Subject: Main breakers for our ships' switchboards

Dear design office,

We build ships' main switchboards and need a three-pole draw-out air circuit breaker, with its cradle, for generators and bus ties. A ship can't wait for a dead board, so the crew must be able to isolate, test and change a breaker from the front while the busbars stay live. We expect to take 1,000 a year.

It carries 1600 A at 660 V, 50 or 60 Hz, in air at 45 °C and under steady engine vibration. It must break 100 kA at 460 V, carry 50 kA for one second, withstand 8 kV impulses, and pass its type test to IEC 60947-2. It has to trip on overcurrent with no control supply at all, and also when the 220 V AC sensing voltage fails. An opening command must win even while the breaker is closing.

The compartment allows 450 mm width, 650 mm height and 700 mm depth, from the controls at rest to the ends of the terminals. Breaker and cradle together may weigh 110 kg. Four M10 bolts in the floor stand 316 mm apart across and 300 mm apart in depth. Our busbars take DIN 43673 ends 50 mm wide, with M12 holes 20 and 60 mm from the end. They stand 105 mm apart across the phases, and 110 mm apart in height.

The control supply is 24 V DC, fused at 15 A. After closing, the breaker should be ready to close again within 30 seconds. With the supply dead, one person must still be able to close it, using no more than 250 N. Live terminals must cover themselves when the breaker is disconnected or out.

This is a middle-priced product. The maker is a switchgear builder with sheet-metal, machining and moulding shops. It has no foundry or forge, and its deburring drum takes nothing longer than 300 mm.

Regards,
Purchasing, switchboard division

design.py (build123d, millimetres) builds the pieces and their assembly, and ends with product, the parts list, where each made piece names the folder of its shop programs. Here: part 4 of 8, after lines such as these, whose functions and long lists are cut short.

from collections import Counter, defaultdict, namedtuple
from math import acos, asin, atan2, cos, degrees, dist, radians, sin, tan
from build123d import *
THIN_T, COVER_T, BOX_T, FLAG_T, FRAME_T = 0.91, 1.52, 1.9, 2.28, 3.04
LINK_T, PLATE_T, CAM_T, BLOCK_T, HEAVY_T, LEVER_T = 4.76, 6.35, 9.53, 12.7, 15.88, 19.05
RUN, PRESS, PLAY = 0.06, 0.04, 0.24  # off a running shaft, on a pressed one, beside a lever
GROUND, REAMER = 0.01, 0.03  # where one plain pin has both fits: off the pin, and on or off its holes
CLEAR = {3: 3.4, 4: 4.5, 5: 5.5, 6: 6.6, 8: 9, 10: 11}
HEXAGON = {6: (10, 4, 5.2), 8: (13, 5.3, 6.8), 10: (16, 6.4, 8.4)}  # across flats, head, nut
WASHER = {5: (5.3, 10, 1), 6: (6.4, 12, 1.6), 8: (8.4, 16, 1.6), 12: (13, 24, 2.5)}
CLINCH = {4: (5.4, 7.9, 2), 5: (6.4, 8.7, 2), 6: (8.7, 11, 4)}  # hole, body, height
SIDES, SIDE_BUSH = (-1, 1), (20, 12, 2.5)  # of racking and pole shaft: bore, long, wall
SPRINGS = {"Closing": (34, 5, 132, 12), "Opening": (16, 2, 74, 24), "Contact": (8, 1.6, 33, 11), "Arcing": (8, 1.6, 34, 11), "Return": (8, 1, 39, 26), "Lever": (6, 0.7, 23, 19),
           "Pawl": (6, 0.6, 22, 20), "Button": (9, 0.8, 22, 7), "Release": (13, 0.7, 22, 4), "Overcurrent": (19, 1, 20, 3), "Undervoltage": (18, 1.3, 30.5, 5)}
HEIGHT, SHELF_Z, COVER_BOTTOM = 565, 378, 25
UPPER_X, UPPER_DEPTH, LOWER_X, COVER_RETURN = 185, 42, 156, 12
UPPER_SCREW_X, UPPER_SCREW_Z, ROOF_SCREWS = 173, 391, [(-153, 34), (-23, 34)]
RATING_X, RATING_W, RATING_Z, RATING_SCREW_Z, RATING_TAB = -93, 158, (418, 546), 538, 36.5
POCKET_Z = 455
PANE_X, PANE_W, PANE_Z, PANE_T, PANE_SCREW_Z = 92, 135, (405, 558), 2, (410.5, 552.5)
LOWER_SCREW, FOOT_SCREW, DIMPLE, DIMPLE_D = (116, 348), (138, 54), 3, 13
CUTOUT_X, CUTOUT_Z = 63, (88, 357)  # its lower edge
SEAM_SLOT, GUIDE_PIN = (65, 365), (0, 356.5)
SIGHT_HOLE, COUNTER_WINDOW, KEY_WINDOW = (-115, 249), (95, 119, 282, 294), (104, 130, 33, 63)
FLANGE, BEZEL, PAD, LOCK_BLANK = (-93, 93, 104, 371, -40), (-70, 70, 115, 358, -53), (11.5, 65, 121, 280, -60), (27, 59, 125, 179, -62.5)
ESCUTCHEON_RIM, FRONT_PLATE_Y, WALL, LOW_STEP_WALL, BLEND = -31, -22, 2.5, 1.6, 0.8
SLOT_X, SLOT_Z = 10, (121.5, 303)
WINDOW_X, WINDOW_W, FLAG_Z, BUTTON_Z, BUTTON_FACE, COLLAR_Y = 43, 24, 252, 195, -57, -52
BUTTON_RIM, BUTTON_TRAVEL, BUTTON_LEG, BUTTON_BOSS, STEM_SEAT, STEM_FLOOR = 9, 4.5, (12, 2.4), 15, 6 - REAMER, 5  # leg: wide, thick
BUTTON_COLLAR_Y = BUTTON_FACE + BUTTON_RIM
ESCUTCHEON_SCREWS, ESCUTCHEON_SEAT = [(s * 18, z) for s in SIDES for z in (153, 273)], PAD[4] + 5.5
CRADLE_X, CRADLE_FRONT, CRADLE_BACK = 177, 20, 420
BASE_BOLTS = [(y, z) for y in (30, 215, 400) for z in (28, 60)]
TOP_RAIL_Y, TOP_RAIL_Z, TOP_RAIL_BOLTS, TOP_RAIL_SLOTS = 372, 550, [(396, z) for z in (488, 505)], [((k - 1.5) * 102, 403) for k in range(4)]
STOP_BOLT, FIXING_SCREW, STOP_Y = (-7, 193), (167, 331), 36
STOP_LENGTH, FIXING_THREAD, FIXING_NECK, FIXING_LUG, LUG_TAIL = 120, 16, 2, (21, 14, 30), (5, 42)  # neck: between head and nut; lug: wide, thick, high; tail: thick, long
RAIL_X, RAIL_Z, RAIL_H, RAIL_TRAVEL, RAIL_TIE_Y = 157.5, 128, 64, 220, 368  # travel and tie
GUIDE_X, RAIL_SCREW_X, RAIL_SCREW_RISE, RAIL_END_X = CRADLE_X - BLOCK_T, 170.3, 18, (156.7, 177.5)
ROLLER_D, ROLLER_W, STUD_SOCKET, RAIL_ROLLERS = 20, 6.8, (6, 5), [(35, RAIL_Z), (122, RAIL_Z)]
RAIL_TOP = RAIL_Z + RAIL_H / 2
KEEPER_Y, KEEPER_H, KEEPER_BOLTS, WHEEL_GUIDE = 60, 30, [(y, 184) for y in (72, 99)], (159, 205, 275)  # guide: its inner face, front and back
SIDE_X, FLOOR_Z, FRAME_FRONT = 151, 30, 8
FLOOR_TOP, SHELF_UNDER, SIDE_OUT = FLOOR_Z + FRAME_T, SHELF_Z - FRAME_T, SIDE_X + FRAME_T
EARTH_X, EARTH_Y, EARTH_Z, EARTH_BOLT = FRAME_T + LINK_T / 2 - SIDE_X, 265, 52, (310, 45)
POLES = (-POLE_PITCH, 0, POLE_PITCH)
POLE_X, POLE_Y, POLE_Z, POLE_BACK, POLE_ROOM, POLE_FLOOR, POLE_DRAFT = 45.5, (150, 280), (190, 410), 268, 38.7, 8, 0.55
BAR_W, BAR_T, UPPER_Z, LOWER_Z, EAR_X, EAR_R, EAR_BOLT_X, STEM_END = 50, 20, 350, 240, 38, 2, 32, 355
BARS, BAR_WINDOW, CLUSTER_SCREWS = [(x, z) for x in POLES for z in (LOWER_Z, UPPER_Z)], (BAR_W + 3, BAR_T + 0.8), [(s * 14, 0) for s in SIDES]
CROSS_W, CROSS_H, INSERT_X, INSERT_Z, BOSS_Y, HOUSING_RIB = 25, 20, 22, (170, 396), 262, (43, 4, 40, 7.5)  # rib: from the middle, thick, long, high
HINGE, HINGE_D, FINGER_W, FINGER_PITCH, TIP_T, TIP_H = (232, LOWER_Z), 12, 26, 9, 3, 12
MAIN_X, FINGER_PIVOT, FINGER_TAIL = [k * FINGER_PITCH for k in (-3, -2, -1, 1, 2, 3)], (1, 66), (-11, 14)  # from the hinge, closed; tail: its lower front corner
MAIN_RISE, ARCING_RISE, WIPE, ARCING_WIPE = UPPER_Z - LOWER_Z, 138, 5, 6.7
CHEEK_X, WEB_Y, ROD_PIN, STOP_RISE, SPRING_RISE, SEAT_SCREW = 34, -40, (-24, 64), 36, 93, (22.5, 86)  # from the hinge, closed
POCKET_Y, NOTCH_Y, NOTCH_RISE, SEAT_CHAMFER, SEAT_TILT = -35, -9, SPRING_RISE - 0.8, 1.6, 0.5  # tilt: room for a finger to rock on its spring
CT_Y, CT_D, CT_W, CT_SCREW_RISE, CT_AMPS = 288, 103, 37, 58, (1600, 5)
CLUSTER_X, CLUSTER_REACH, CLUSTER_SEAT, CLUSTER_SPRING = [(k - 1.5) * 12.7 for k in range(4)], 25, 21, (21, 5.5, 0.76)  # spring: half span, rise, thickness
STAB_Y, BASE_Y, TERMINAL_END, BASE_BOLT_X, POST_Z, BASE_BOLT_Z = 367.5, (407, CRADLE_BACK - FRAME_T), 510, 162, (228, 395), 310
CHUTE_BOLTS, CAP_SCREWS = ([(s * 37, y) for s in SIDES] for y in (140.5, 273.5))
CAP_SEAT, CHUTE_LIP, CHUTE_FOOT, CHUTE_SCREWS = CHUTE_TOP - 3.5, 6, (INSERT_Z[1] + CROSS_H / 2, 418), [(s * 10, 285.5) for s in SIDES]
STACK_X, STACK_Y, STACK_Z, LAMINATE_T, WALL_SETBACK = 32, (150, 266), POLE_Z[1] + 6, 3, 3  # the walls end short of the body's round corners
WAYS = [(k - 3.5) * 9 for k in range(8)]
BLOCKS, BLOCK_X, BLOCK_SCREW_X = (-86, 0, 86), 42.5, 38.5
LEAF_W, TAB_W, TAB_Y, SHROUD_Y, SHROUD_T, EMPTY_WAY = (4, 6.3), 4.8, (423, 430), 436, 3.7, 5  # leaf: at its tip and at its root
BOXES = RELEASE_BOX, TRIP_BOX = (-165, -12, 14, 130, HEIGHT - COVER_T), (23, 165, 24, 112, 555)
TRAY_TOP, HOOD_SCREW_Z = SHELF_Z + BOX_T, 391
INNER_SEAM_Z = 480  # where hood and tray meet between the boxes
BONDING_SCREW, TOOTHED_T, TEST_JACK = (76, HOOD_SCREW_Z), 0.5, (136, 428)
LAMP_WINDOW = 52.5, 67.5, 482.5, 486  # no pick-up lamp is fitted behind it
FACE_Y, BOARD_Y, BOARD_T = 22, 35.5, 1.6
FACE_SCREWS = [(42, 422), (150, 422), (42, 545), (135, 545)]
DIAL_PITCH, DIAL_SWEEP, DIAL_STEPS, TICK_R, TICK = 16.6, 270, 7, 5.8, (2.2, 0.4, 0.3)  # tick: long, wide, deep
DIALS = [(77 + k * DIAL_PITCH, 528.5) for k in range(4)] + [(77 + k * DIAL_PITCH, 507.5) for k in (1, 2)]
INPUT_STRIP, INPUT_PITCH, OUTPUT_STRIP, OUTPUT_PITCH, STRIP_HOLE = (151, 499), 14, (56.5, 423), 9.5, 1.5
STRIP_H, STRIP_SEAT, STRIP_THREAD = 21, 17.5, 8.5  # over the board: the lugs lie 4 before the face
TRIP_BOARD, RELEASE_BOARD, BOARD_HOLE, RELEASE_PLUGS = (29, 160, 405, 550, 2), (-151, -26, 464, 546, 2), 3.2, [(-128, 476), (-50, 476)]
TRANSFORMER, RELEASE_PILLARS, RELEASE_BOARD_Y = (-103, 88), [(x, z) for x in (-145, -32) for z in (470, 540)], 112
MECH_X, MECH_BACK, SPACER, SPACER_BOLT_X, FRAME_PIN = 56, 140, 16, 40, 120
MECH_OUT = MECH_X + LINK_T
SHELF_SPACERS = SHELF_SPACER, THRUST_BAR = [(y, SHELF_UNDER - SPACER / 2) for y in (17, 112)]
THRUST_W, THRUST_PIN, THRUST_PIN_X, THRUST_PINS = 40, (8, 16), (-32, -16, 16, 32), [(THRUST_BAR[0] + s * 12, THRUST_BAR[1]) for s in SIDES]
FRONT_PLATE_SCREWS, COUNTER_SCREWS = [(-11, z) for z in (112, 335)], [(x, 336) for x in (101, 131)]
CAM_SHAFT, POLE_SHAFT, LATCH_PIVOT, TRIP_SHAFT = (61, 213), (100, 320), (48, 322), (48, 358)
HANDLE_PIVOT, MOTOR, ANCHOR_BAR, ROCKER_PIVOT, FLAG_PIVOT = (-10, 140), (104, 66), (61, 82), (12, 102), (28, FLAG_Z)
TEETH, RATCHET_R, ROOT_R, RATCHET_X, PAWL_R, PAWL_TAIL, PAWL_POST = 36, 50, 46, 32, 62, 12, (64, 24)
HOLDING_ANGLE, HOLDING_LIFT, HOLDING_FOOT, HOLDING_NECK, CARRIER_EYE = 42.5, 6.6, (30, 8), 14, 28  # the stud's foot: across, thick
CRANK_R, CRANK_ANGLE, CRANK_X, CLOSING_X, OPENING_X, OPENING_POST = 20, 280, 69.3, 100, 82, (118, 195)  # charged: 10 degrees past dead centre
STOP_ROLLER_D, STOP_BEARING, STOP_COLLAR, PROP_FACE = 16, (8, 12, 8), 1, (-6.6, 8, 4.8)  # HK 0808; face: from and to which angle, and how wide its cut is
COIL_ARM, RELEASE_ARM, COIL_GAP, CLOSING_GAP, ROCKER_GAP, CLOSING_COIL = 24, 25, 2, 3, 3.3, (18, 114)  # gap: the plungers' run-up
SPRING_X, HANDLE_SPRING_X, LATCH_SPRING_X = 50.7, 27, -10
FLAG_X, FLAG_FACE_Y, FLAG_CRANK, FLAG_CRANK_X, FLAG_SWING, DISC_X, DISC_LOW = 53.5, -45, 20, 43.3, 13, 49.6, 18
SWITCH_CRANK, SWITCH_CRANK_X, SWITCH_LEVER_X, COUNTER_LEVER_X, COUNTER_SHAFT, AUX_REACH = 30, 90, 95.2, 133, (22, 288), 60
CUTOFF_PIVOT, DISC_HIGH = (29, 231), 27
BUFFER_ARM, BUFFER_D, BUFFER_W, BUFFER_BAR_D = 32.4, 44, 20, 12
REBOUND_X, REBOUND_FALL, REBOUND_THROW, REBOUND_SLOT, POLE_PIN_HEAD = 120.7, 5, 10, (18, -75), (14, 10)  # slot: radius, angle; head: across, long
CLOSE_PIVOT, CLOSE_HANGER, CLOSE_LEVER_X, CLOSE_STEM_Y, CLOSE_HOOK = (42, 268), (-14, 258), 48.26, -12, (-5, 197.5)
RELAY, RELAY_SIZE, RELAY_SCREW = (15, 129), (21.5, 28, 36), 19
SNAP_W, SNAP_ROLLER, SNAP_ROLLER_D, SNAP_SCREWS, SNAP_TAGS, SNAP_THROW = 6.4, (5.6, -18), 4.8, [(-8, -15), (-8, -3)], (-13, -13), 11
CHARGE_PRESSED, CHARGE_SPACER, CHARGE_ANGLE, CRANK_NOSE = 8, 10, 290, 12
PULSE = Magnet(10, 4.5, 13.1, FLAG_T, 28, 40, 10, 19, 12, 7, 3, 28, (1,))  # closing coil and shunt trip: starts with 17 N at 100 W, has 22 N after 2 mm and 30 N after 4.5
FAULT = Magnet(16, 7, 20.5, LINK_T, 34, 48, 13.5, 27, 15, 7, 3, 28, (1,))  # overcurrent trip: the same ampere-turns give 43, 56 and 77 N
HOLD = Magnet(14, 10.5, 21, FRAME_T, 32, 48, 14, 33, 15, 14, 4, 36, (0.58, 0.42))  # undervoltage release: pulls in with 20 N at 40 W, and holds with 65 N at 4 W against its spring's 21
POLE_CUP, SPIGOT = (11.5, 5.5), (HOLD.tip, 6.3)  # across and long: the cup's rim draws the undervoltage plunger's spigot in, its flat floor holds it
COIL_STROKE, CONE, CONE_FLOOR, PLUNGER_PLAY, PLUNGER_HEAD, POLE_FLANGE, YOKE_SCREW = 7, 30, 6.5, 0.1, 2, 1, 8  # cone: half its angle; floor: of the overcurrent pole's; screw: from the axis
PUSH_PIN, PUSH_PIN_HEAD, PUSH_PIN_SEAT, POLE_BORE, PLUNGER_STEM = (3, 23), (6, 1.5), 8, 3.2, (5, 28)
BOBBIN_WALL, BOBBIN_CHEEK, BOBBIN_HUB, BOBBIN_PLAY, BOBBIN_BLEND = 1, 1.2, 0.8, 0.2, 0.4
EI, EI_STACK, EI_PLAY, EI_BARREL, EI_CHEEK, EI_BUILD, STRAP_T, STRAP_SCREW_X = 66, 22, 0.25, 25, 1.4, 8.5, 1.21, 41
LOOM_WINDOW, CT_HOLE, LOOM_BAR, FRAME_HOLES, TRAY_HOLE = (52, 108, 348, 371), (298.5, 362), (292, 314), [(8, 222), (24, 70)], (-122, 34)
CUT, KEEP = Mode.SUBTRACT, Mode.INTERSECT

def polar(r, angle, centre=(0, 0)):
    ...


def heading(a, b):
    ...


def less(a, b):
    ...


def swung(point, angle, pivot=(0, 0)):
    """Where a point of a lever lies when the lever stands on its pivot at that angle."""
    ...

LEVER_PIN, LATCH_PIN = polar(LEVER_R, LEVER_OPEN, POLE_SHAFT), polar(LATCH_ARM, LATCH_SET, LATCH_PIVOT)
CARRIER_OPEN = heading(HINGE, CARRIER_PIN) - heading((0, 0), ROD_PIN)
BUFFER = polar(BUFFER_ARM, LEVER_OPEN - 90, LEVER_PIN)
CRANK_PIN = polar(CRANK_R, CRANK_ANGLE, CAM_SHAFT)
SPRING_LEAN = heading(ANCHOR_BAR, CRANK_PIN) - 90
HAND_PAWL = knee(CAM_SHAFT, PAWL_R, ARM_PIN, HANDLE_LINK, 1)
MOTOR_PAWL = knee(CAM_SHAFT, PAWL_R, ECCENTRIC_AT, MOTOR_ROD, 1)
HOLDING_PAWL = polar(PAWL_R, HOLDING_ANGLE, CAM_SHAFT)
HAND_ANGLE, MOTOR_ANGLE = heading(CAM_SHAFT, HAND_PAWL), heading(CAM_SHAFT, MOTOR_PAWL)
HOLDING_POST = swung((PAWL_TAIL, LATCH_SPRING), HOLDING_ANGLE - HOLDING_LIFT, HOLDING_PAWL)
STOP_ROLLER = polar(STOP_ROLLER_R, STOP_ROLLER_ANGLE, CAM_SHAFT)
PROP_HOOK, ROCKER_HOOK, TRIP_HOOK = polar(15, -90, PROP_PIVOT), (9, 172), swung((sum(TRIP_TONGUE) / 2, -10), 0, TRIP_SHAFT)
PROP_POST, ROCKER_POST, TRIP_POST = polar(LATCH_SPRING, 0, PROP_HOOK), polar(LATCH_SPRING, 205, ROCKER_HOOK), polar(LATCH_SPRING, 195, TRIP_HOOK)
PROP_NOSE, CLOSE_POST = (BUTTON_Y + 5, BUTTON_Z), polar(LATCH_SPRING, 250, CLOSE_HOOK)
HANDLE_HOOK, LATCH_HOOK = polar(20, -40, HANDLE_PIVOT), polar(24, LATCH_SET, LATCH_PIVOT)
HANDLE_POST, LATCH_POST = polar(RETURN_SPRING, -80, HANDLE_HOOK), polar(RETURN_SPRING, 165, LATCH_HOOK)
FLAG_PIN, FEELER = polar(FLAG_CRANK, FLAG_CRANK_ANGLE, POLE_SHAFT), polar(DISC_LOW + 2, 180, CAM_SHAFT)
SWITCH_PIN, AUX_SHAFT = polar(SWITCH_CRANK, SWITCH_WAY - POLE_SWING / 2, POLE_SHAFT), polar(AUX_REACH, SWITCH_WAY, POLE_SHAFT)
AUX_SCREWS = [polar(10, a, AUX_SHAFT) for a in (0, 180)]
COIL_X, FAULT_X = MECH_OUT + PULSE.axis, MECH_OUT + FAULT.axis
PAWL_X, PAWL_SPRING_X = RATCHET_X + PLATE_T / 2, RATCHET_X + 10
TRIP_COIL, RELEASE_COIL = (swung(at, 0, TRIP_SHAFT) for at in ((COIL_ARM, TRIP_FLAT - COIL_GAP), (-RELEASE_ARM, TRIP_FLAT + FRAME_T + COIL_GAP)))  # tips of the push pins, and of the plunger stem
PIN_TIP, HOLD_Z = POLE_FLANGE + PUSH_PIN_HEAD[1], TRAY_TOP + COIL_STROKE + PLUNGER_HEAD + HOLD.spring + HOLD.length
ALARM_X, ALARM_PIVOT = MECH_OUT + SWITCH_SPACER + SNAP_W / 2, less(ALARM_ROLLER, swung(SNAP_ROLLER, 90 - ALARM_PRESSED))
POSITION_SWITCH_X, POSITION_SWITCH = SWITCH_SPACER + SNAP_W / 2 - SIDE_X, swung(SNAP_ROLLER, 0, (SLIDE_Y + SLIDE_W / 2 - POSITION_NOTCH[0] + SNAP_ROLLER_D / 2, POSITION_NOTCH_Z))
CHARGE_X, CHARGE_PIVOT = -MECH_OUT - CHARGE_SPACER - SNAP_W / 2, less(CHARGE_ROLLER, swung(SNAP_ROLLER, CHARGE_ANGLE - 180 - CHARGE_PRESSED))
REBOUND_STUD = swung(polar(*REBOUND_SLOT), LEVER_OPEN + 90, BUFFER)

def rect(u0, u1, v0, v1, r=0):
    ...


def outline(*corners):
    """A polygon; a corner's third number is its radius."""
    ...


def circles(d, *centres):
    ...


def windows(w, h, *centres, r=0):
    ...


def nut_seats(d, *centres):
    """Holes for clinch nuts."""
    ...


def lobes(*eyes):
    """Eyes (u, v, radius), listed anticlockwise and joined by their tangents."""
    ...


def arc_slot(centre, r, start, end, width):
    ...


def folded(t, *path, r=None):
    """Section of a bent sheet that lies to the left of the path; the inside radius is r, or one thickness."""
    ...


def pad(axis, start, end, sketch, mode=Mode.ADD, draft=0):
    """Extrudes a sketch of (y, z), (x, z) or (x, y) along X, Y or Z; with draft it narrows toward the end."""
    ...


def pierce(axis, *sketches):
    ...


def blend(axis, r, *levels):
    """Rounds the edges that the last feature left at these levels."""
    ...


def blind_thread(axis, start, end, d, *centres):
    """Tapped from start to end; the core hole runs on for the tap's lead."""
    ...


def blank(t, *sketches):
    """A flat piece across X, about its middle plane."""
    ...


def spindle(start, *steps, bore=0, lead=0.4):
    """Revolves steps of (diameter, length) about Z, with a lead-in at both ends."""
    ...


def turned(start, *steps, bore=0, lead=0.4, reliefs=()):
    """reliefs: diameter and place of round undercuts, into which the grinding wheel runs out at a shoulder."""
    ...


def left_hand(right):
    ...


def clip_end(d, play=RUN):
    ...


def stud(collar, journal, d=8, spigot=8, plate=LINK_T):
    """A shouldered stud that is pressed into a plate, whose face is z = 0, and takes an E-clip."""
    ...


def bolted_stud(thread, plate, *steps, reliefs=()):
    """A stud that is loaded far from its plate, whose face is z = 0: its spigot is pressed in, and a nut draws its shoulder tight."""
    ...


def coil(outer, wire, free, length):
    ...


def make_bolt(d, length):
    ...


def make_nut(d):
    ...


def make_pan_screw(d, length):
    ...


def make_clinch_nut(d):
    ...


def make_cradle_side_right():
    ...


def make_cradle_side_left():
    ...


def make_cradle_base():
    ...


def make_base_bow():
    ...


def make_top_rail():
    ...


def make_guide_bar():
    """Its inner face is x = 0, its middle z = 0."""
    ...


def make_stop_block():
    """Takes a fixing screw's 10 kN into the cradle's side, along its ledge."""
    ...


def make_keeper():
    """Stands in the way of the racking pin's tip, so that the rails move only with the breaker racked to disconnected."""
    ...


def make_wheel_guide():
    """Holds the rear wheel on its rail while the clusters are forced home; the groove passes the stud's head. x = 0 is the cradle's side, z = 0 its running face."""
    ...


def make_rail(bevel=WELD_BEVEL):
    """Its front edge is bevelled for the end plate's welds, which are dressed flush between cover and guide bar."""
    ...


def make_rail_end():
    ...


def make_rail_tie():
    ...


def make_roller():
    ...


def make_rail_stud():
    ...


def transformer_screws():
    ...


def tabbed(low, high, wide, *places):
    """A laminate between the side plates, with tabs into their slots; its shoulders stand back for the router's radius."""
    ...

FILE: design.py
def make_rebound_latch():
    """The opening pole's pin strikes the ramp and throws the hook up behind itself for as long as the poles would rebound; then the latch falls clear."""
    touch, hook = polar(POLE_PIN_HEAD[0] / 2, 130, (BUFFER_ARM, 0)), BUFFER_ARM + POLE_PIN_HEAD[0] / 2
    throat, (r, angle) = polar(-11, 40, touch), REBOUND_SLOT
    with BuildPart() as p:
        blank(LINK_T, outline((-11, 11, 9), (BUFFER_ARM - 3, 15, 2), (*polar(6, 40, touch), 0.5), (*throat, 3), (throat[0], -14, 3), (hook, -14, 1), (hook, -7), (hook + 3, -7, 1),
                              (hook + 9, -22, 4), (14, -27, 8), (-11, -27, 9)))
        pierce("X", circles(BUFFER_BAR_D), arc_slot((0, 0), r, angle - REBOUND_THROW + 0.7, angle + REBOUND_FALL - 0.7, 8.4))
    return p.part


def make_rebound_stud():
    return bolted_stud(6, FRAME_T, (12, SIDE_X - REBOUND_X - LINK_T / 2 - PLAY), (8 - RUN, LINK_T + 2 * PLAY), *clip_end(8))


def flag(tail):
    """The right-hand form of a flag about its pivot: a face behind the window, and a cheek beside the frame."""
    face, outer = FLAG_FACE_Y - FLAG_PIVOT[0], FLAG_X + FLAG_T
    pad("Z", -25, 13, folded(FLAG_T, (WINDOW_X - 13, face), (outer, face), (outer, face + 14)))
    for sketch in (outline((face + 14, -25), (face + 26, -7, 5), (0, -7), (0, 7), (face + 14, 13)), tail):
        pad("X", FLAG_X, outer, sketch)
    pierce("X", circles(8))


def make_contact_flag():
    way = heading(FLAG_PIVOT, FLAG_PIN)
    with BuildPart() as p:
        flag(lobes((0, 0, 9), (*polar(80.4, way), 5.5)))
        pierce("X", lobes((*polar(78, way), 2.1), (*polar(90, way), 2.1)))
    return p.part


def make_charge_flag():
    with BuildPart() as p:
        flag(lobes((0, 0, 9), (*less(FEELER, FLAG_PIVOT), 5)))
        pierce("X", circles(4, less(FEELER, FLAG_PIVOT)))
    return left_hand(p.part)


def make_flag_stud():
    return stud(0, MECH_X - FLAG_X + PLAY, spigot=6)


def moulded_button():
    """Along z from its face; the rim lies behind the escutcheon's collar, and two legs land on the front plate while half its length is still guided."""
    with BuildPart() as p:
        pad("Z", BUTTON_RIM, BUTTON_RIM + 2, windows(WINDOW_W + 3, WINDOW_W + 3, r=2))
        pad("Z", BUTTON_RIM, 0, windows(WINDOW_W - 1, WINDOW_W - 1, r=1.5), draft=1)
        blend("Z", 0.5, 0, BUTTON_RIM)
        pad("Z", BUTTON_RIM + 2, WALL, windows(WINDOW_W - 5, WINDOW_W - 5, r=1), CUT, draft=1)
        blend("Z", 0.6, WALL)
        pad("Z", WALL, BUTTON_BOSS, circles(9.4), draft=0.6)
        blend("Z", 0.6, WALL)
        pad("Z", BUTTON_BOSS, WALL - 0.5, circles(5.7), CUT, draft=0.6)
        blend("Z", 0.6, WALL - 0.5)
        pad("Z", BUTTON_RIM + 2, FRONT_PLATE_Y - BOX_T - BUTTON_TRAVEL - BUTTON_FACE, windows(*BUTTON_LEG, *[(0, s * (WINDOW_W - 1) / 2) for s in SIDES], r=0.8), draft=0.6)
        blend("Z", 0.5, BUTTON_RIM + 2)
    return p.part


def make_button():
    with BuildPart() as p:
        add(moulded_button())
        pad("Z", STEM_FLOOR, BUTTON_BOSS, circles(STEM_SEAT), CUT)
    return p.part


def make_counter():
    left, right, bottom, top = COUNTER_WINDOW
    back = COVER_T + DIMPLE + FRAME_T
    with BuildPart() as p:
        pad("Y", 4, 34, rect(left - 4, right + 4, bottom - 6, top + 6, 2))
        pad("Y", 4, 5.5, rect(left, right, bottom + 2, top - 2), CUT)
        pad("Y", back, back + 2, rect(left, 137, top + 4, 341, 2))
        pierce("Y", circles(3, *COUNTER_SCREWS))
        pad("X", right, COUNTER_LEVER_X - 1.7, circles(12, COUNTER_SHAFT))
        pad("X", COUNTER_LEVER_X, COUNTER_LEVER_X - 12, circles(6.1, COUNTER_SHAFT), CUT)
    return p.part


def make_switch_lever(reach):
    """Shaft and forked lever of the auxiliary switch or the counter; the fork keeps its pin through the buffers' stroke."""
    with BuildPart() as p:
        pad("X", 0, 1.5, lobes((0, 0, 5), (reach - SWITCH_CRANK + 8, 0, 5)))
        pierce("X", rect(reach - SWITCH_CRANK - 3, reach, -2.1, 2.1))
        pad("X", 0, 12, circles(6))
    return p.part


def make_aux_switch():
    with BuildPart() as p:
        face = -SWITCH_LEVER_X - 2.5
        pad("X", -SIDE_X, face, windows(30, 28, r=3))
        pad("X", face, -SWITCH_LEVER_X - 12, circles(6.1), CUT)
        pad("X", -SIDE_X, 8 - SIDE_X, circles(4, *[less(at, AUX_SHAFT) for at in AUX_SCREWS]), CUT)
    return p.part


def make_snap_switch():
    """The lever's pivot is its origin."""
    back = SNAP_TAGS[0]
    with BuildPart() as p:
        blank(SNAP_W, outline((back, -20), (-3, -20), (-3, -3), (2.5, -3), (2.5, 3), (back, 3)))
        pad("X", -2.5, 2.5, rect(-2, 3, -3, 1.6), CUT)
        pierce("X", circles(3.1, *SNAP_SCREWS))
    return p.part


def make_snap_lever():
    with BuildPart() as p:
        blank(4.8, circles(3), lobes((0, 0, 0.3), (*SNAP_ROLLER, 0.3)), circles(SNAP_ROLLER_D, SNAP_ROLLER))
    return p.part


def make_relay():
    """Stands on its flange, tags outward."""
    wide, long, high = RELAY_SIZE
    with BuildPart() as p:
        pad("X", 0, -high, windows(wide, long, r=1))
        pad("X", 0, -2, windows(wide, 2 * RELAY_SCREW + 7, r=3))
        pierce("X", circles(3.5, *[(0, s * RELAY_SCREW) for s in SIDES]))
    return p.part


def make_spacer(length):
    return turned(0, (6, length), bore=3.2, lead=0.2)


def make_grommet(hole, panel):
    return turned(-2, (hole + 2, 2), (hole, panel), (hole + 5, 2), bore=hole - 4, lead=0.8)


def make_loom_bar():
    with BuildPart() as p:
        pad("Z", -LAMINATE_T / 2, LAMINATE_T / 2, tabbed(-5, 5, 6, 0))
    return p.part


# Plunger magnets, along z: z = 0 is the outside of the yoke at the pole, the plunger comes from below, the yoke's back lies toward -x

def yoke_screws(m):
    return [(s * YOKE_SCREW, -m.seat) for s in SIDES]


def yoke(m):
    with BuildPart() as p:
        pad("Y", -m.width / 2, m.width / 2, folded(m.t, (m.legs, 0), (-m.axis, 0), (-m.axis, -m.length), (m.legs, -m.length)))
        pierce("Z", circles(m.core))
        pad("Z", -m.length, -m.length / 2, circles(m.core + 0.5), CUT)
        pierce("X", circles(m.screw, *yoke_screws(m)))
    return p.part


def chambers(m):
    """Bottom and top of each winding, from the pole down."""
    top = -m.t - BOBBIN_PLAY - BOBBIN_HUB - BOBBIN_CHEEK
    room, found = m.length + 2 * top - (len(m.shares) - 1) * BOBBIN_CHEEK, []
    for share in m.shares:
        found.append((top - share * room, top))
        top -= share * room + BOBBIN_CHEEK
    return found


def moulded_bobbin(m):
    barrel, rim, taper = m.core / 2 + BOBBIN_WALL, m.coil / 2 + 0.3, 0.2
    cheeks = [chambers(m)[0][1] + BOBBIN_CHEEK, *[bottom for bottom, _ in chambers(m)]]
    top, bottom = cheeks[0] + BOBBIN_HUB, cheeks[-1] - BOBBIN_CHEEK - BOBBIN_HUB
    with BuildPart() as p:
        outside = [at for z in cheeks for at in ((barrel, z, BOBBIN_BLEND), (rim, z - taper), (rim, z - BOBBIN_CHEEK + taper), (barrel, z - BOBBIN_CHEEK, BOBBIN_BLEND))]
        revolve(Plane.XZ * outline((0, top), (barrel, top), *outside, (barrel, bottom), (0, bottom)), Axis.Z)
        pad("Z", bottom, top, circles(m.core - 0.3), CUT, draft=0.55)
    return p.part


def bobbin(m):
    """Its reamed bore guides the plunger."""
    with BuildPart() as p:
        add(moulded_bobbin(m))
        pierce("Z", circles(m.core))
    return p.part


def winding(m, k=0):
    with BuildPart() as p:
        revolve(Plane.XZ * rect(m.core / 2 + BOBBIN_WALL, m.coil / 2, *chambers(m)[k], BOBBIN_BLEND), Axis.Z)
    return p.part


def on_cone(m, d):
    """The point of a pole's hollow cone that has this diameter."""
    return d / 2, (m.core - 1 - d) / 2 / tan(radians(CONE)) - m.pole


def pole_piece(m, *hollow):
    with BuildPart() as p:
        spindle(-m.pole, (m.core + PRESS, m.pole), (m.core + 4, POLE_FLANGE), bore=POLE_BORE, lead=0.2)
        revolve(Plane.XZ * outline((0, -m.pole), *hollow), Axis.Z, mode=CUT)
    return p.part


def plunger(m, *nose):
    """Drawn with the gap shut; its head is the spring's seat."""
    seat = -m.length - m.spring
    revolve(Plane.XZ * outline((0, seat), (nose[0][0], seat), *nose, (0, nose[-1][1])), Axis.Z)
    spindle(seat - PLUNGER_HEAD, (m.core + 5, PLUNGER_HEAD))


def make_release_yoke():
    return yoke(PULSE)


def make_release_bobbin():
    return bobbin(PULSE)


def make_release_winding():
    return winding(PULSE)


def make_release_pole():
    return pole_piece(PULSE, on_cone(PULSE, PULSE.core - 1), on_cone(PULSE, 0))


def coned_plunger(m):
    _, tip = on_cone(m, m.tip)
    with BuildPart() as p:
        plunger(m, on_cone(m, m.core - PLUNGER_PLAY), on_cone(m, m.tip))
        pad("Z", tip, tip - PUSH_PIN_SEAT, circles(PUSH_PIN[0]), CUT)
    return p.part

def make_release_plunger():
    return coned_plunger(PULSE)


def make_overcurrent_yoke():
    return yoke(FAULT)


def make_overcurrent_bobbin():
    return bobbin(FAULT)


def make_overcurrent_winding():
    return winding(FAULT)


def make_overcurrent_pole():
    r, floor = on_cone(FAULT, CONE_FLOOR)
    return pole_piece(FAULT, on_cone(FAULT, FAULT.core - 1), (r, floor), (0, floor))


def make_overcurrent_plunger():
    return coned_plunger(FAULT)


def make_push_pin():
    """Passes through the pole; at rest its head lies on it, and holds the plunger against the spring."""
    d, length = PUSH_PIN
    return turned(POLE_FLANGE - length, (d + REAMER, length), PUSH_PIN_HEAD, lead=0.3)


def make_undervoltage_yoke():
    return yoke(HOLD)


def make_undervoltage_bobbin():
    return bobbin(HOLD)


def make_pickup_winding():
    return winding(HOLD)


def make_holding_winding():
    return winding(HOLD, 1)


def make_undervoltage_pole():
    r, floor = POLE_CUP[0] / 2, POLE_CUP[1] - HOLD.pole
    return pole_piece(HOLD, (r, -HOLD.pole), (r, floor), (0, floor))


def make_undervoltage_plunger():
    """Hangs on the magnet; when that lets go, the spring drives its stem onto the trip bar, and its head onto the tray."""
    (d, length), tip = PLUNGER_STEM, RELEASE_COIL[1] - HOLD_Z
    r, face = SPIGOT[0] / 2, POLE_CUP[1] - HOLD.pole
    with BuildPart() as p:
        plunger(HOLD, ((HOLD.core - PLUNGER_PLAY) / 2, face - SPIGOT[1]), (r, face - SPIGOT[1]), (r, face))
        pad("Z", tip, tip + length, circles(d - REAMER), CUT)
    return p.part


# Trip unit and undervoltage unit

def tray_screws(box):
    return [(box[0] + 26, box[2] + 22), (box[1] - 26, THRUST_BAR[0] - THRUST_W / 2 - 8)]


def seam(x):
    """The height of the screws in a box's side."""
    return HOOD_SCREW_Z if abs(x) > SIDE_X else INNER_SEAM_Z


def hood_screws(box, x):
    return [(y, seam(x)) for y in (56, box[3] - 16)]


def side_holes(box, d):
    for x in box[:2]:
        pad("X", x - 2 * BOX_T, x + 2 * BOX_T, circles(d, *hood_screws(box, x)), CUT)


def hood(box):
    left, right, front, back, top = box
    pad("Y", front, back, folded(BOX_T, (right, seam(right) - 12), (right, top), (left, top), (left, seam(left) - 12)))
    side_holes(box, CLEAR[4])


def tray(box, pillars):
    left, right, front, back, top = box
    pad("Y", front, back - 3 * BOX_T, folded(BOX_T, (left + BOX_T, seam(left) + 8), (left + BOX_T, SHELF_Z), (right - BOX_T, SHELF_Z), (right - BOX_T, seam(right) + 8)))
    pad("X", left + 3.5 * BOX_T, right - 3.5 * BOX_T, folded(BOX_T, (back - 10, SHELF_Z), (back, SHELF_Z), (back, top - BOX_T - 0.3)))
    side_holes(box, CLINCH[4][0])
    pierce("Y", circles(CLEAR[3], *pillars))
    pierce("Z", circles(CLEAR[5], *tray_screws(box)))


def make_release_hood():
    with BuildPart() as p:
        hood(RELEASE_BOX)
        pierce("Z", nut_seats(4, *ROOF_SCREWS))
    return p.part


def make_trip_hood():
    with BuildPart() as p:
        hood(TRIP_BOX)
        pad("X", PANE_X, TRIP_BOX[1], circles(CLEAR[4], BONDING_SCREW), CUT)
    return p.part


def make_release_tray():
    with BuildPart() as p:
        tray(RELEASE_BOX, RELEASE_PILLARS)
        pierce("Z", circles(8, (-COIL_X, RELEASE_COIL[0])), nut_seats(4, *transformer_screws()), circles(12, TRAY_HOLE))
    return p.part


def make_trip_tray():
    with BuildPart() as p:
        tray(TRIP_BOX, FACE_SCREWS)
        pad("X", PANE_X, TRIP_BOX[1], nut_seats(4, BONDING_SCREW), CUT)
    return p.part


def make_cover_bracket():
    with BuildPart() as p:
        pad("Z", -10, 10, folded(BOX_T, (0, 44), (0, COVER_T), (16, COVER_T)))
        pierce("Y", nut_seats(4, (UPPER_SCREW_X - TRIP_BOX[1], 0)))
    return p.part


def make_coil_bracket():
    screws = [(y, HOLD_Z - TRAY_TOP + z) for y, z in yoke_screws(HOLD)]
    with BuildPart() as p:
        pad("Y", -14, 14, folded(BOX_T, (0, screws[0][1] + 14), (0, 0), (17, 0)))
        pierce("X", circles(CLEAR[HOLD.screw], *screws))
    return p.part


def make_i_core():
    with BuildPart() as p:
        pad("Y", -EI_STACK / 2, EI_STACK / 2, rect(-EI / 2, EI / 2, 0, EI / 6))
    return p.part


def make_e_core():
    foot, top = EI / 6, 5 * EI / 6
    with BuildPart() as p:
        pad("Y", -EI_STACK / 2, EI_STACK / 2, outline((-EI / 2, foot), (EI / 2, foot), (EI / 2, top, 1.5), (-EI / 2, top, 1.5)))
        pierce("Y", *[rect(s * EI / 6, s * EI / 3, foot, foot + EI / 2) for s in SIDES])  # EI 66, IEC 60740
    return p.part


def transformer_cheeks():
    """Heights of the middles of the bobbin's three cheeks."""
    reach = EI / 4 - EI_PLAY - EI_CHEEK / 2
    return [5 * EI / 12 - EI_PLAY + k * reach for k in (-1, 0, 1)]


def make_transformer_bobbin():
    """Two chambers keep the 220 V apart from the 24 V; parting line and gate lie outside the core's windows."""
    cheeks, across = transformer_cheeks(), 2 * (EI / 3 - EI_PLAY)
    bottom, top = cheeks[0] - EI_CHEEK / 2, cheeks[-1] + EI_CHEEK / 2
    side = EI_BARREL / 2
    with BuildPart() as p:
        pad("Z", cheeks[0], cheeks[-1], outline((0, side), (side, side - 0.15, 1.5), (side, 0.15 - side, 1.5), (0, -side)))
        for z in cheeks:
            pad("X", 0, across / 2, windows(across, EI_CHEEK, (0, z)), draft=0.55)
        roots = p.edges().filter_by(Axis.Z, reverse=True).filter_by_position(Axis.Z, cheeks[0], cheeks[-1])
        fillet(roots.filter_by_position(Axis.Y, -side, side).filter_by_position(Axis.X, 1, side + 1), BOBBIN_BLEND)
        mirror(about=Plane.YZ)
        pad("Z", bottom, top, windows(EI / 3 + 1, EI_STACK + 1, r=0.4), CUT, draft=0.55)
    return p.part


def transformer_winding(k):
    bottom, top = transformer_cheeks()[k:k + 2]
    with BuildPart() as p:
        pad("Z", bottom + EI_CHEEK / 2, top - EI_CHEEK / 2, windows(EI_BARREL + 2 * EI_BUILD, EI_BARREL + 2 * EI_BUILD, r=1.5 + EI_BUILD))
        pierce("Z", windows(EI_BARREL, EI_BARREL, r=1.5))
        fillet(p.edges().filter_by(Axis.Z, reverse=True), BOBBIN_BLEND)
    return p.part


def make_primary_winding():
    return transformer_winding(0)


def make_secondary_winding():
    return transformer_winding(1)


def make_transformer_strap():
    side, top, foot, lip = EI / 2 + 0.1, 5 * EI / 6, STRAP_SCREW_X + 6, EI_STACK / 2 + STRAP_T
    with BuildPart() as p:
        pad("Y", -EI_STACK / 2, EI_STACK / 2, folded(STRAP_T, (-foot, 0), (-side, 0), (-side, top), (side, top), (side, 0), (foot, 0)))
        pad("X", -EI / 4, EI / 4, folded(STRAP_T, (-lip, top - 9), (-lip, top), (lip, top), (lip, top - 9)))
        pierce("Z", circles(CLEAR[4], *[(s * STRAP_SCREW_X, 0) for s in SIDES]))
    return p.part


def make_trip_pillar():
    length = TRIP_BOX[3] - BOX_T - BOARD_Y - BOARD_T
    with BuildPart() as p:
        spindle(0, (7, length))
        blind_thread("Z", 0, 8, 3)
        blind_thread("Z", length, length - 8, 3)
    return p.part


def make_release_pillar():
    return turned(0, (7, RELEASE_BOX[3] - BOX_T - RELEASE_BOARD_Y - BOARD_T), bore=3)


def make_face_spacer():
    return turned(0, (6, BOARD_Y - FACE_Y - COVER_T), bore=CLEAR[3], lead=0.2)


def make_trip_board():
    with BuildPart() as p:
        pad("Z", 0, BOARD_T, rect(*TRIP_BOARD))
        pins = [*[swung(at, 90, INPUT_STRIP) for at in strip_screws(7, INPUT_PITCH)], *[swung(at, 0, OUTPUT_STRIP) for at in strip_screws(2, OUTPUT_PITCH)]]
        pierce("Z", circles(BOARD_HOLE, *FACE_SCREWS), circles(STRIP_HOLE, *pins))
    return p.part


def make_release_board():
    with BuildPart() as p:
        pad("Z", 0, BOARD_T, rect(*RELEASE_BOARD))
        pierce("Z", circles(BOARD_HOLE, *RELEASE_PILLARS))
    return p.part


def make_trip_face():
    with BuildPart() as p:
        pad("Y", FACE_Y, FACE_Y + COVER_T, rect(TRIP_BOX[0], TRIP_BOX[1], SHELF_Z + 2, TRIP_BOX[4], 2))
        pierce("Y", circles(CLEAR[3], *FACE_SCREWS), circles(7, *DIALS, TEST_JACK), windows(14, 7 * INPUT_PITCH + 3, INPUT_STRIP, r=0.5), windows(2 * OUTPUT_PITCH + 3, 11, OUTPUT_STRIP, r=0.5),
               rect(*LAMP_WINDOW, 0.5))
        with BuildSketch(Plane.XZ.offset(-FACE_Y)):  # the dials' ticks
            with Locations(*DIALS):
                with PolarLocations(TICK_R, DIAL_STEPS, 90 - DIAL_SWEEP / 2, DIAL_SWEEP, endpoint=True):
                    Rectangle(*TICK[:2])
        extrude(amount=-TICK[2], mode=CUT)
    return p.part


def make_dial_switch():
    with BuildPart() as p:
        pad("Z", 0, 8, windows(10, 10))
        pad("Z", 2, 8, circles(6.1), CUT)
    return p.part


def make_dial():
    with BuildPart() as p:
        spindle(2, (6, 13))
        pad("Z", 13.5, 15, windows(0.9, 7), CUT)
    return p.part


def strip_screws(ways, pitch):
    return [((k - (ways - 1) / 2) * pitch, 0) for k in range(ways)]


def make_terminal_strip(ways, pitch, width, d):
    with BuildPart() as p:
        pad("Z", 0, STRIP_H, windows(ways * pitch + 2, width))
        pad("Z", STRIP_SEAT, STRIP_H, windows(pitch - 2, width, *strip_screws(ways, pitch)), CUT)
        pad("Z", STRIP_SEAT - STRIP_THREAD, STRIP_H, circles(d, *strip_screws(ways, pitch)), CUT)
    return p.part


# Covers

def pane_screws():
    return [(PANE_X, z) for z in PANE_SCREW_Z]


def make_upper_cover():
    edge = 2 * COVER_T + 0.5
    with BuildPart() as p:
        pad("Z", SHELF_Z, HEIGHT - edge, folded(COVER_T, (-UPPER_X, COVER_RETURN), (-UPPER_X, 0), (UPPER_X, 0), (UPPER_X, COVER_RETURN)))
        pad("X", edge - UPPER_X, UPPER_X - edge, folded(COVER_T, (UPPER_DEPTH, HEIGHT), (0, HEIGHT), (0, HEIGHT - 10)))
        pierce("Z", circles(CLEAR[4], *ROOF_SCREWS))
        pierce("Y", rect(PANE_X - 64, PANE_X + 64, 417, 547, 1), nut_seats(4, *pane_screws(), (RATING_X, RATING_SCREW_Z)), circles(CLEAR[4], *[(s * UPPER_SCREW_X, UPPER_SCREW_Z) for s in SIDES]),
               windows(12.5, 3, *[(RATING_X + s * RATING_TAB, RATING_Z[0] - 0.6) for s in SIDES]))
        pierce("Y", rect(RATING_X - 68, RATING_X + 68, POCKET_Z + 4, 528, 4))  # mouth of the instruction pocket
    return p.part


def make_rating_plate():
    with BuildPart() as p:
        pad("Y", -THIN_T, 0, rect(-RATING_W / 2, RATING_W / 2, *RATING_Z, 3))
        for s in SIDES:
            pad("X", s * RATING_TAB - 5.5, s * RATING_TAB + 5.5, folded(THIN_T, (-THIN_T, RATING_Z[0] + 2), (-THIN_T, RATING_Z[0] - 2), (6, RATING_Z[0] - 2)))
        pierce("Y", circles(CLEAR[4], (0, RATING_SCREW_Z)))
    return p.part


def make_pocket():
    with BuildPart() as p:
        pad("X", -66, 66, folded(THIN_T, (10, 520), (10, POCKET_Z), (COVER_T, POCKET_Z), (COVER_T, POCKET_Z - 14)))
    return p.part


def make_pane():
    with BuildPart() as p:
        pad("Y", -PANE_T, 0, rect(-PANE_W / 2, PANE_W / 2, *PANE_Z, 1))
        pierce("Y", circles(CLEAR[4], *[(0, z) for z in PANE_SCREW_Z]))
    return p.part


def lower_cover():
    """The right half, without its openings."""
    with BuildPart() as p:
        pad("Z", COVER_BOTTOM, SHELF_Z - 0.6, folded(COVER_T, (0.25, 0), (LOWER_X, 0), (LOWER_X, COVER_RETURN)))
        with Locations(Pos(LOWER_SCREW[0], COVER_T, LOWER_SCREW[1]) * Rot(-90, 0, 0)):
            Cone(DIMPLE_D / 2 + DIMPLE, DIMPLE_D / 2, DIMPLE, align=(Align.CENTER, Align.CENTER, Align.MIN))
            with Locations((0, 0, -COVER_T)):
                Cone(DIMPLE_D / 2 + DIMPLE, DIMPLE_D / 2, DIMPLE, align=(Align.CENTER, Align.CENTER, Align.MIN), mode=CUT)
        pierce("Y", rect(-CUTOUT_X, CUTOUT_X, *CUTOUT_Z), rect(-4, 4, *SEAM_SLOT), rect(-72, 72, 105, 349), circles(CLEAR[5], LOWER_SCREW), circles(CLEAR[4], FOOT_SCREW))
    return p.part


def make_lower_cover_right():
    with BuildPart() as p:
        add(lower_cover())
        pierce("Y", rect(*COUNTER_WINDOW), rect(*KEY_WINDOW))
    return p.part


def make_lower_cover_left():
    with BuildPart() as p:
        mirror(lower_cover(), Plane.YZ)
        pierce("Y", circles(23, SIGHT_HOLE))
    return p.part


def seam_strap(bottom, top):
    with BuildPart() as p:
        pad("Y", -THIN_T, 0, rect(-11.5, 11.5, bottom, top, 0.5))
    return p.part


def make_upper_strap():
    return seam_strap(SEAM_SLOT[1], SHELF_Z - 0.6)


def make_lower_strap():
    return seam_strap(COVER_BOTTOM, SEAM_SLOT[0])


def hollow_of(left, right, bottom, top, wall, bosses):
    """The room behind a step of the escutcheon, which leaves the screws' bosses standing in its wall."""
    with BuildSketch() as s:
        add(rect(left + wall, right - wall, bottom + wall, top - wall))
        if bosses:
            add(circles(12.8, *ESCUTCHEON_SCREWS), mode=CUT)
        fillet(s.vertices(), 1.5)
    return s.sketch


def make_escutcheon():
    inner, outer, bottom, top, face = PAD
    steps = [(ESCUTCHEON_RIM, *FLANGE), (FLANGE[4], *BEZEL), (BEZEL[4], -outer, -inner, bottom, top, face), (BEZEL[4], *PAD), (face, *LOCK_BLANK)]
    flags, buttons = ([(s * WINDOW_X, z) for s in SIDES] for z in (FLAG_Z + 2, BUTTON_Z))
    with BuildPart() as p:
        for back, *plan, front in steps:
            pad("Y", back, front, rect(*plan, 4), draft=1)
            if back != ESCUTCHEON_RIM:
                blend("Y", BLEND, back)
            fillet(p.faces().filter_by(Axis.Y).sort_by_distance((sum(plan[:2]) / 2, front, sum(plan[2:]) / 2))[0].edges(), min(2.2, back - front - 1))
        for back, *plan, front in steps:
            pad("Y", min(back + WALL, ESCUTCHEON_RIM), front + WALL, hollow_of(*plan, LOW_STEP_WALL if back == face else WALL, bosses=front == face), CUT, draft=1)
            blend("Y", BLEND, front + WALL, *[back + WALL] * (back == face))
        for knock_out in (circles(24, (WINDOW_X, 143)), windows(20, 11, (WINDOW_X, 168), r=1.5)):  # for a key lock
            pad("Y", LOCK_BLANK[4], LOCK_BLANK[4] + 0.4, knock_out, CUT, draft=60)
        for height, collar, centres in ((20, COLLAR_Y, flags), (WINDOW_W, BUTTON_COLLAR_Y, buttons)):
            pad("Y", face + WALL, collar, windows(WINDOW_W + 4, height + 4, *centres, r=2.5), draft=1)
            blend("Y", BLEND, face + WALL)
            pad("Y", face, collar, windows(WINDOW_W + 0.3, height + 0.3, *centres, r=1), CUT, draft=1)
        pad("Y", BEZEL[4] + WALL, FRONT_PLATE_Y - BOX_T, circles(10.5, *ESCUTCHEON_SCREWS), draft=1)
        blend("Y", BLEND, BEZEL[4] + WALL)
        pad("Y", face, ESCUTCHEON_SEAT, circles(9.6, *ESCUTCHEON_SCREWS), CUT, draft=1)
        blend("Y", BLEND, ESCUTCHEON_SEAT)
        pad("Y", ESCUTCHEON_SEAT, FRONT_PLATE_Y, circles(CLEAR[4], *ESCUTCHEON_SCREWS), CUT, draft=-1)
        pad("Y", BEZEL[4], BEZEL[4] + WALL, rect(-SLOT_X, SLOT_X, *SLOT_Z, 1.5), CUT, draft=1)
    return p.part


# Placing

def on_x(x, at, way=1):
    return Location(Plane((x, *at), (0, 0, -1), (way, 0, 0)))


def on_y(y, at, way=-1):
    return Location(Plane((at[0], y, at[1]), (1, 0, 0), (0, way, 0)))


def on_z(z, at, way=1):
    return Location(Plane((*at, z), (1, 0, 0), (0, 0, way)))


def both(x, places, way=1):
    """At the left side, then the right, pointing outward or (way -1) inward."""
    return [on_x(s * x, at, s * way) for s in SIDES for at in places]


def pivoted(x, at, angle=0):
    return Pos(x, *at) * Rot(angle, 0, 0)


def toward(x, a, b):
    return pivoted(x, a, heading(a, b))


def point(place, *local):
    return tuple(round(c, 3) for c in (place * Pos(*local)).position)


def at_poles(y=0, z=0):
    return [Pos(x, y, z) for x in POLES]


def on_pole(x, wipe=0):
    return pivoted(x, HINGE, CARRIER_OPEN) * pivoted(0, FINGER_PIVOT, -wipe) * pivoted(0, less((0, 0), FINGER_PIVOT))


def ear_seats(y):
    return [on_y(y, (x + s * EAR_BOLT_X, z), 1) for x, z in BARS for s in SIDES]


def hooked(x, a, b, past):
    """The ends of a tension spring whose hooks go round pins at a and b."""
    return (x, *polar(past, heading(b, a), a)), (x, *polar(past, heading(a, b), b))


def fitted(ends):
    return round(dist(*ends[0]), 1)


def coiled(name, ends):
    """A spring of its fitted length, and its places."""
    return coil(*SPRINGS[name][:3], fitted(ends)), [Pos(*a) * Rot(heading(a[1:], b[1:]) - 90, 0, 90) for a, b in ends]


def copies(name, piece, places):
    piece.label = name
    return [place * piece for place in places]


PAWLS = [(-1, HAND_PAWL, HAND_ANGLE), (1, MOTOR_PAWL, MOTOR_ANGLE), (-1, HOLDING_PAWL, HOLDING_ANGLE - HOLDING_LIFT)]
PAWL_POSTS = [*[swung(PAWL_POST, a, CAM_SHAFT) for _, _, a in PAWLS[:2]], HOLDING_POST]
PAWL_SPRINGS = [*[hooked(s * PAWL_SPRING_X, polar(PAWL_TAIL, a, at), post, 1.7) for (s, at, a), post in zip(PAWLS, PAWL_POSTS)], hooked(-SPRING_X, CLOSE_HOOK, CLOSE_POST, 1.7)]
LEVER_SPRINGS = [hooked(-SPRING_X, PROP_HOOK, PROP_POST, 1.8), hooked(SPRING_X, ROCKER_HOOK, ROCKER_POST, 1.8), hooked(SPRING_X, TRIP_HOOK, TRIP_POST, 1.8)]
RETURN_SPRINGS = [hooked(HANDLE_SPRING_X, HANDLE_HOOK, HANDLE_POST, 1.9), hooked(LATCH_SPRING_X, LATCH_HOOK, LATCH_POST, 1.9)]
OPENING_SPRINGS = [hooked(s * OPENING_X, LEVER_PIN, OPENING_POST, 4.5) for s in SIDES]
CLOSING_SPRINGS = [((s * CLOSING_X, *swung((0, 10), SPRING_LEAN, ANCHOR_BAR)), (s * CLOSING_X, *swung((0, -16), SPRING_LEAN, CRANK_PIN))) for s in SIDES]
CONTACT_SPRINGS, ARCING_SPRINGS = ([(point(on_pole(pole + x), 0, POCKET_Y, SPRING_RISE), point(on_pole(pole + x, wipe), 0, NOTCH_Y, NOTCH_RISE)) for pole in POLES for x in fingers]
                                   for fingers, wipe in ((MAIN_X, WIPE), ([0], ARCING_WIPE)))
BUTTON_SPRINGS = [((s * WINDOW_X, BUTTON_FACE + BUTTON_BOSS, BUTTON_Z), (s * WINDOW_X, FRONT_PLATE_Y - BOX_T, BUTTON_Z)) for s in SIDES]
CLUSTERS = [Pos(x + u, STEM_END + FRAME_T / 2, z) * Rot(turn, 0, 0) for x, z in BARS for turn in (180, 0) for u in CLUSTER_X]
COILS = [at * Pos(0, 0, -PIN_TIP) for at in (Location(Plane((PULSE.axis - MECH_X, *CLOSING_COIL), (1, 0, 0), (0, -1, 0))),  # closing
                                             Pos(-COIL_X, *TRIP_COIL) * Rot(0, 0, 180),  # shunt
                                             Pos(FAULT_X, *TRIP_COIL))]  # overcurrent
*PULSE_AT, FAULT_AT = COILS
HOLD_AT, TRANSFORMER_AT = Pos(-COIL_X, RELEASE_COIL[0], HOLD_Z), on_z(TRAY_TOP, TRANSFORMER)
RELEASE_SPRINGS, OVERCURRENT_SPRINGS = ([[point(at, 0, 0, -m.length - z) for z in (0, m.spring + COIL_STROKE)] for at in places] for m, places in ((PULSE, PULSE_AT), (FAULT, [FAULT_AT])))
UNDERVOLTAGE_SPRINGS = [[point(HOLD_AT, 0, 0, -HOLD.length - z) for z in (0, HOLD.spring)]]
CUTOFF_AT, ALARM_AT, POSITION_SWITCH_AT = pivoted(MECH_X - SNAP_W / 2, CUTOFF_PIVOT), pivoted(ALARM_X, ALARM_PIVOT, 90), pivoted(POSITION_SWITCH_X, POSITION_SWITCH, 180)
ON_WASHER, BASE_SEATS = Pos(0, 0, WASHER[6][2]), [on_y(BASE_Y[0], (s * BASE_BOLT_X, BASE_BOLT_Z)) for s in SIDES]
HOUSING_SEATS = [on_y(POLE_Y[1], (x + s * INSERT_X, z), 1) for x in POLES for s in SIDES for z in INSERT_Z]
MAIN_FINGERS, CT_PLACES = [on_pole(pole + x, WIPE) for pole in POLES for x in MAIN_X], [on_y(CT_Y, (x, LOWER_Z), 1) for x in POLES]
CONTROL_X = [block + way for block in BLOCKS for way in WAYS]
CONTACT_X, JAWS = CONTROL_X[:EMPTY_WAY] + CONTROL_X[EMPTY_WAY + 1:], [Pos(EARTH_X, EARTH_Y, FRAME_T) * Rot(0, 0, turn) for turn in (180, 0)]
CHARGE_AT, FINGER_AXIS = pivoted(CHARGE_X, CHARGE_PIVOT, CHARGE_ANGLE - 180), swung(FINGER_PIVOT, CARRIER_OPEN, HINGE)
CHUTE_SEATS, CAP_SEATS = ([on_z(z, (pole + x, y)) for pole in POLES for x, y in places] for z, places in ((CHUTE_FOOT[1], CHUTE_SCREWS), (CAP_SEAT, CHUTE_BOLTS)))
FIXING_SEATS = [on_y(STOP_Y - FIXING_LUG[1], (s * FIXING_SCREW[0], FIXING_SCREW[1])) for s in SIDES]
CLUSTER_SEATS, STOP_ROLLER_AT = [on_y(STEM_END, (x + u, z), 1) for x, z in BARS for u, _ in CLUSTER_SCREWS], on_x(-RATCHET_X - PLATE_T - STOP_COLLAR - PLAY, STOP_ROLLER, -1)
STUD_SEATS = [*both(SIDE_OUT, [BUFFER]), on_x(-SIDE_OUT, REBOUND_STUD, -1), on_x(-MECH_OUT, HOLDING_PAWL, -1)]  # of the buffer bars, the rebound stud and the pawl stud
INPUT_AT, OUTPUT_AT = on_y(BOARD_Y, INPUT_STRIP) * Rot(0, 0, 90), on_y(BOARD_Y, OUTPUT_STRIP)
INPUT_SEATS = [INPUT_AT * Pos(*at, STRIP_SEAT) for at in strip_screws(7, INPUT_PITCH)]
BONDS = [INPUT_SEATS[0], on_x(TRIP_BOX[1], BONDING_SCREW)]  # the two ends of the trip unit's earth wire

if __name__ == "__main__":
    assembly = Compound(children=[
        Location() * make_cradle_base(),  # Cradle base-1
        Location() * make_base_bow(),  # Base bow-1
        Location() * make_cradle_side_left(),  # Cradle side left-1
        Location() * make_cradle_side_right(),  # Cradle side right-1
        *copies("Base bolt", make_bolt(6, 16), both(CRADLE_X - FRAME_T, BASE_BOLTS, -1)),  # Base bolt
        *copies("Base nut", make_nut(6), both(CRADLE_X + FRAME_T, BASE_BOLTS)),  # Base nut
        Location() * make_top_rail(),  # Top rail-1
        *copies("Top rail bolt", make_bolt(6, 10), both(CRADLE_X + FRAME_T, TOP_RAIL_BOLTS)),  # Top rail bolt
        *copies("Top rail nut", make_clinch_nut(6), both(CRADLE_X - FRAME_T, TOP_RAIL_BOLTS, -1)),  # Top rail nut
        *copies("Guide bar", make_guide_bar(), [Pos(s * GUIDE_X, 0, RAIL_Z) * Rot(0, 90 - 90 * s, 0) for s in SIDES]),  # Guide bar
        *copies("Stop block", make_stop_block(), [Pos(s * (CRADLE_X - SPACER / 2), STOP_Y, FIXING_SCREW[1]) * Rot(0, 90 - 90 * s, 0) for s in SIDES]),  # Stop block
        *copies("Wheel guide", make_wheel_guide(), [Pos(s * CRADLE_X, sum(WHEEL_GUIDE[1:]) / 2, RAIL_TOP + ROLLER_D + 0.4) * Rot(0, 0, 90 - 90 * s) for s in SIDES]),  # Wheel guide
        *copies("Keeper", make_keeper(), [Pos(s * (CRADLE_X - PLATE_T / 2), 0, 0) for s in SIDES]),  # Keeper
        *copies("Keeper bolt", make_bolt(6, 10), both(CRADLE_X + FRAME_T, KEEPER_BOLTS)),  # Keeper bolt
        *copies("Stop bolt", make_bolt(6, 25), both(CRADLE_X + FRAME_T + HEXAGON[6][2], [STOP_BOLT])),  # Stop bolt
        *copies("Stop nut", make_nut(6), both(CRADLE_X + FRAME_T, [STOP_BOLT]) + both(CRADLE_X, [STOP_BOLT], -1)),  # Stop nut
        *copies("Rail", make_rail(), [Pos(s * (RAIL_X + PLATE_T / 2), 0, 0) for s in SIDES]),  # Rail
        *copies("Rail end", make_rail_end(), [Pos(s * RAIL_SCREW_X, 0, RAIL_Z) * Rot(0, 90 - 90 * s, 0) for s in SIDES]),  # Rail end
        on_x(0, (RAIL_TIE_Y, RAIL_Z)) * make_rail_tie(),  # Rail tie-1
        *copies("Tie bolt", make_bolt(8, 20), both(RAIL_X + PLATE_T, [(RAIL_TIE_Y, RAIL_Z)])),  # Tie bolt
        *copies("Rail roller", make_roller(), both(GUIDE_X - 0.15, RAIL_ROLLERS, -1)),  # Rail roller
        *copies("Rail stud", make_rail_stud(), both(GUIDE_X, RAIL_ROLLERS, -1)),  # Rail stud

        *copies("Rail screw", make_pan_screw(6, 16), [on_y(-LINK_T - HEXAGON[6][2], (s * RAIL_SCREW_X, RAIL_Z + RAIL_SCREW_RISE)) for s in SIDES]),  # Rail screw
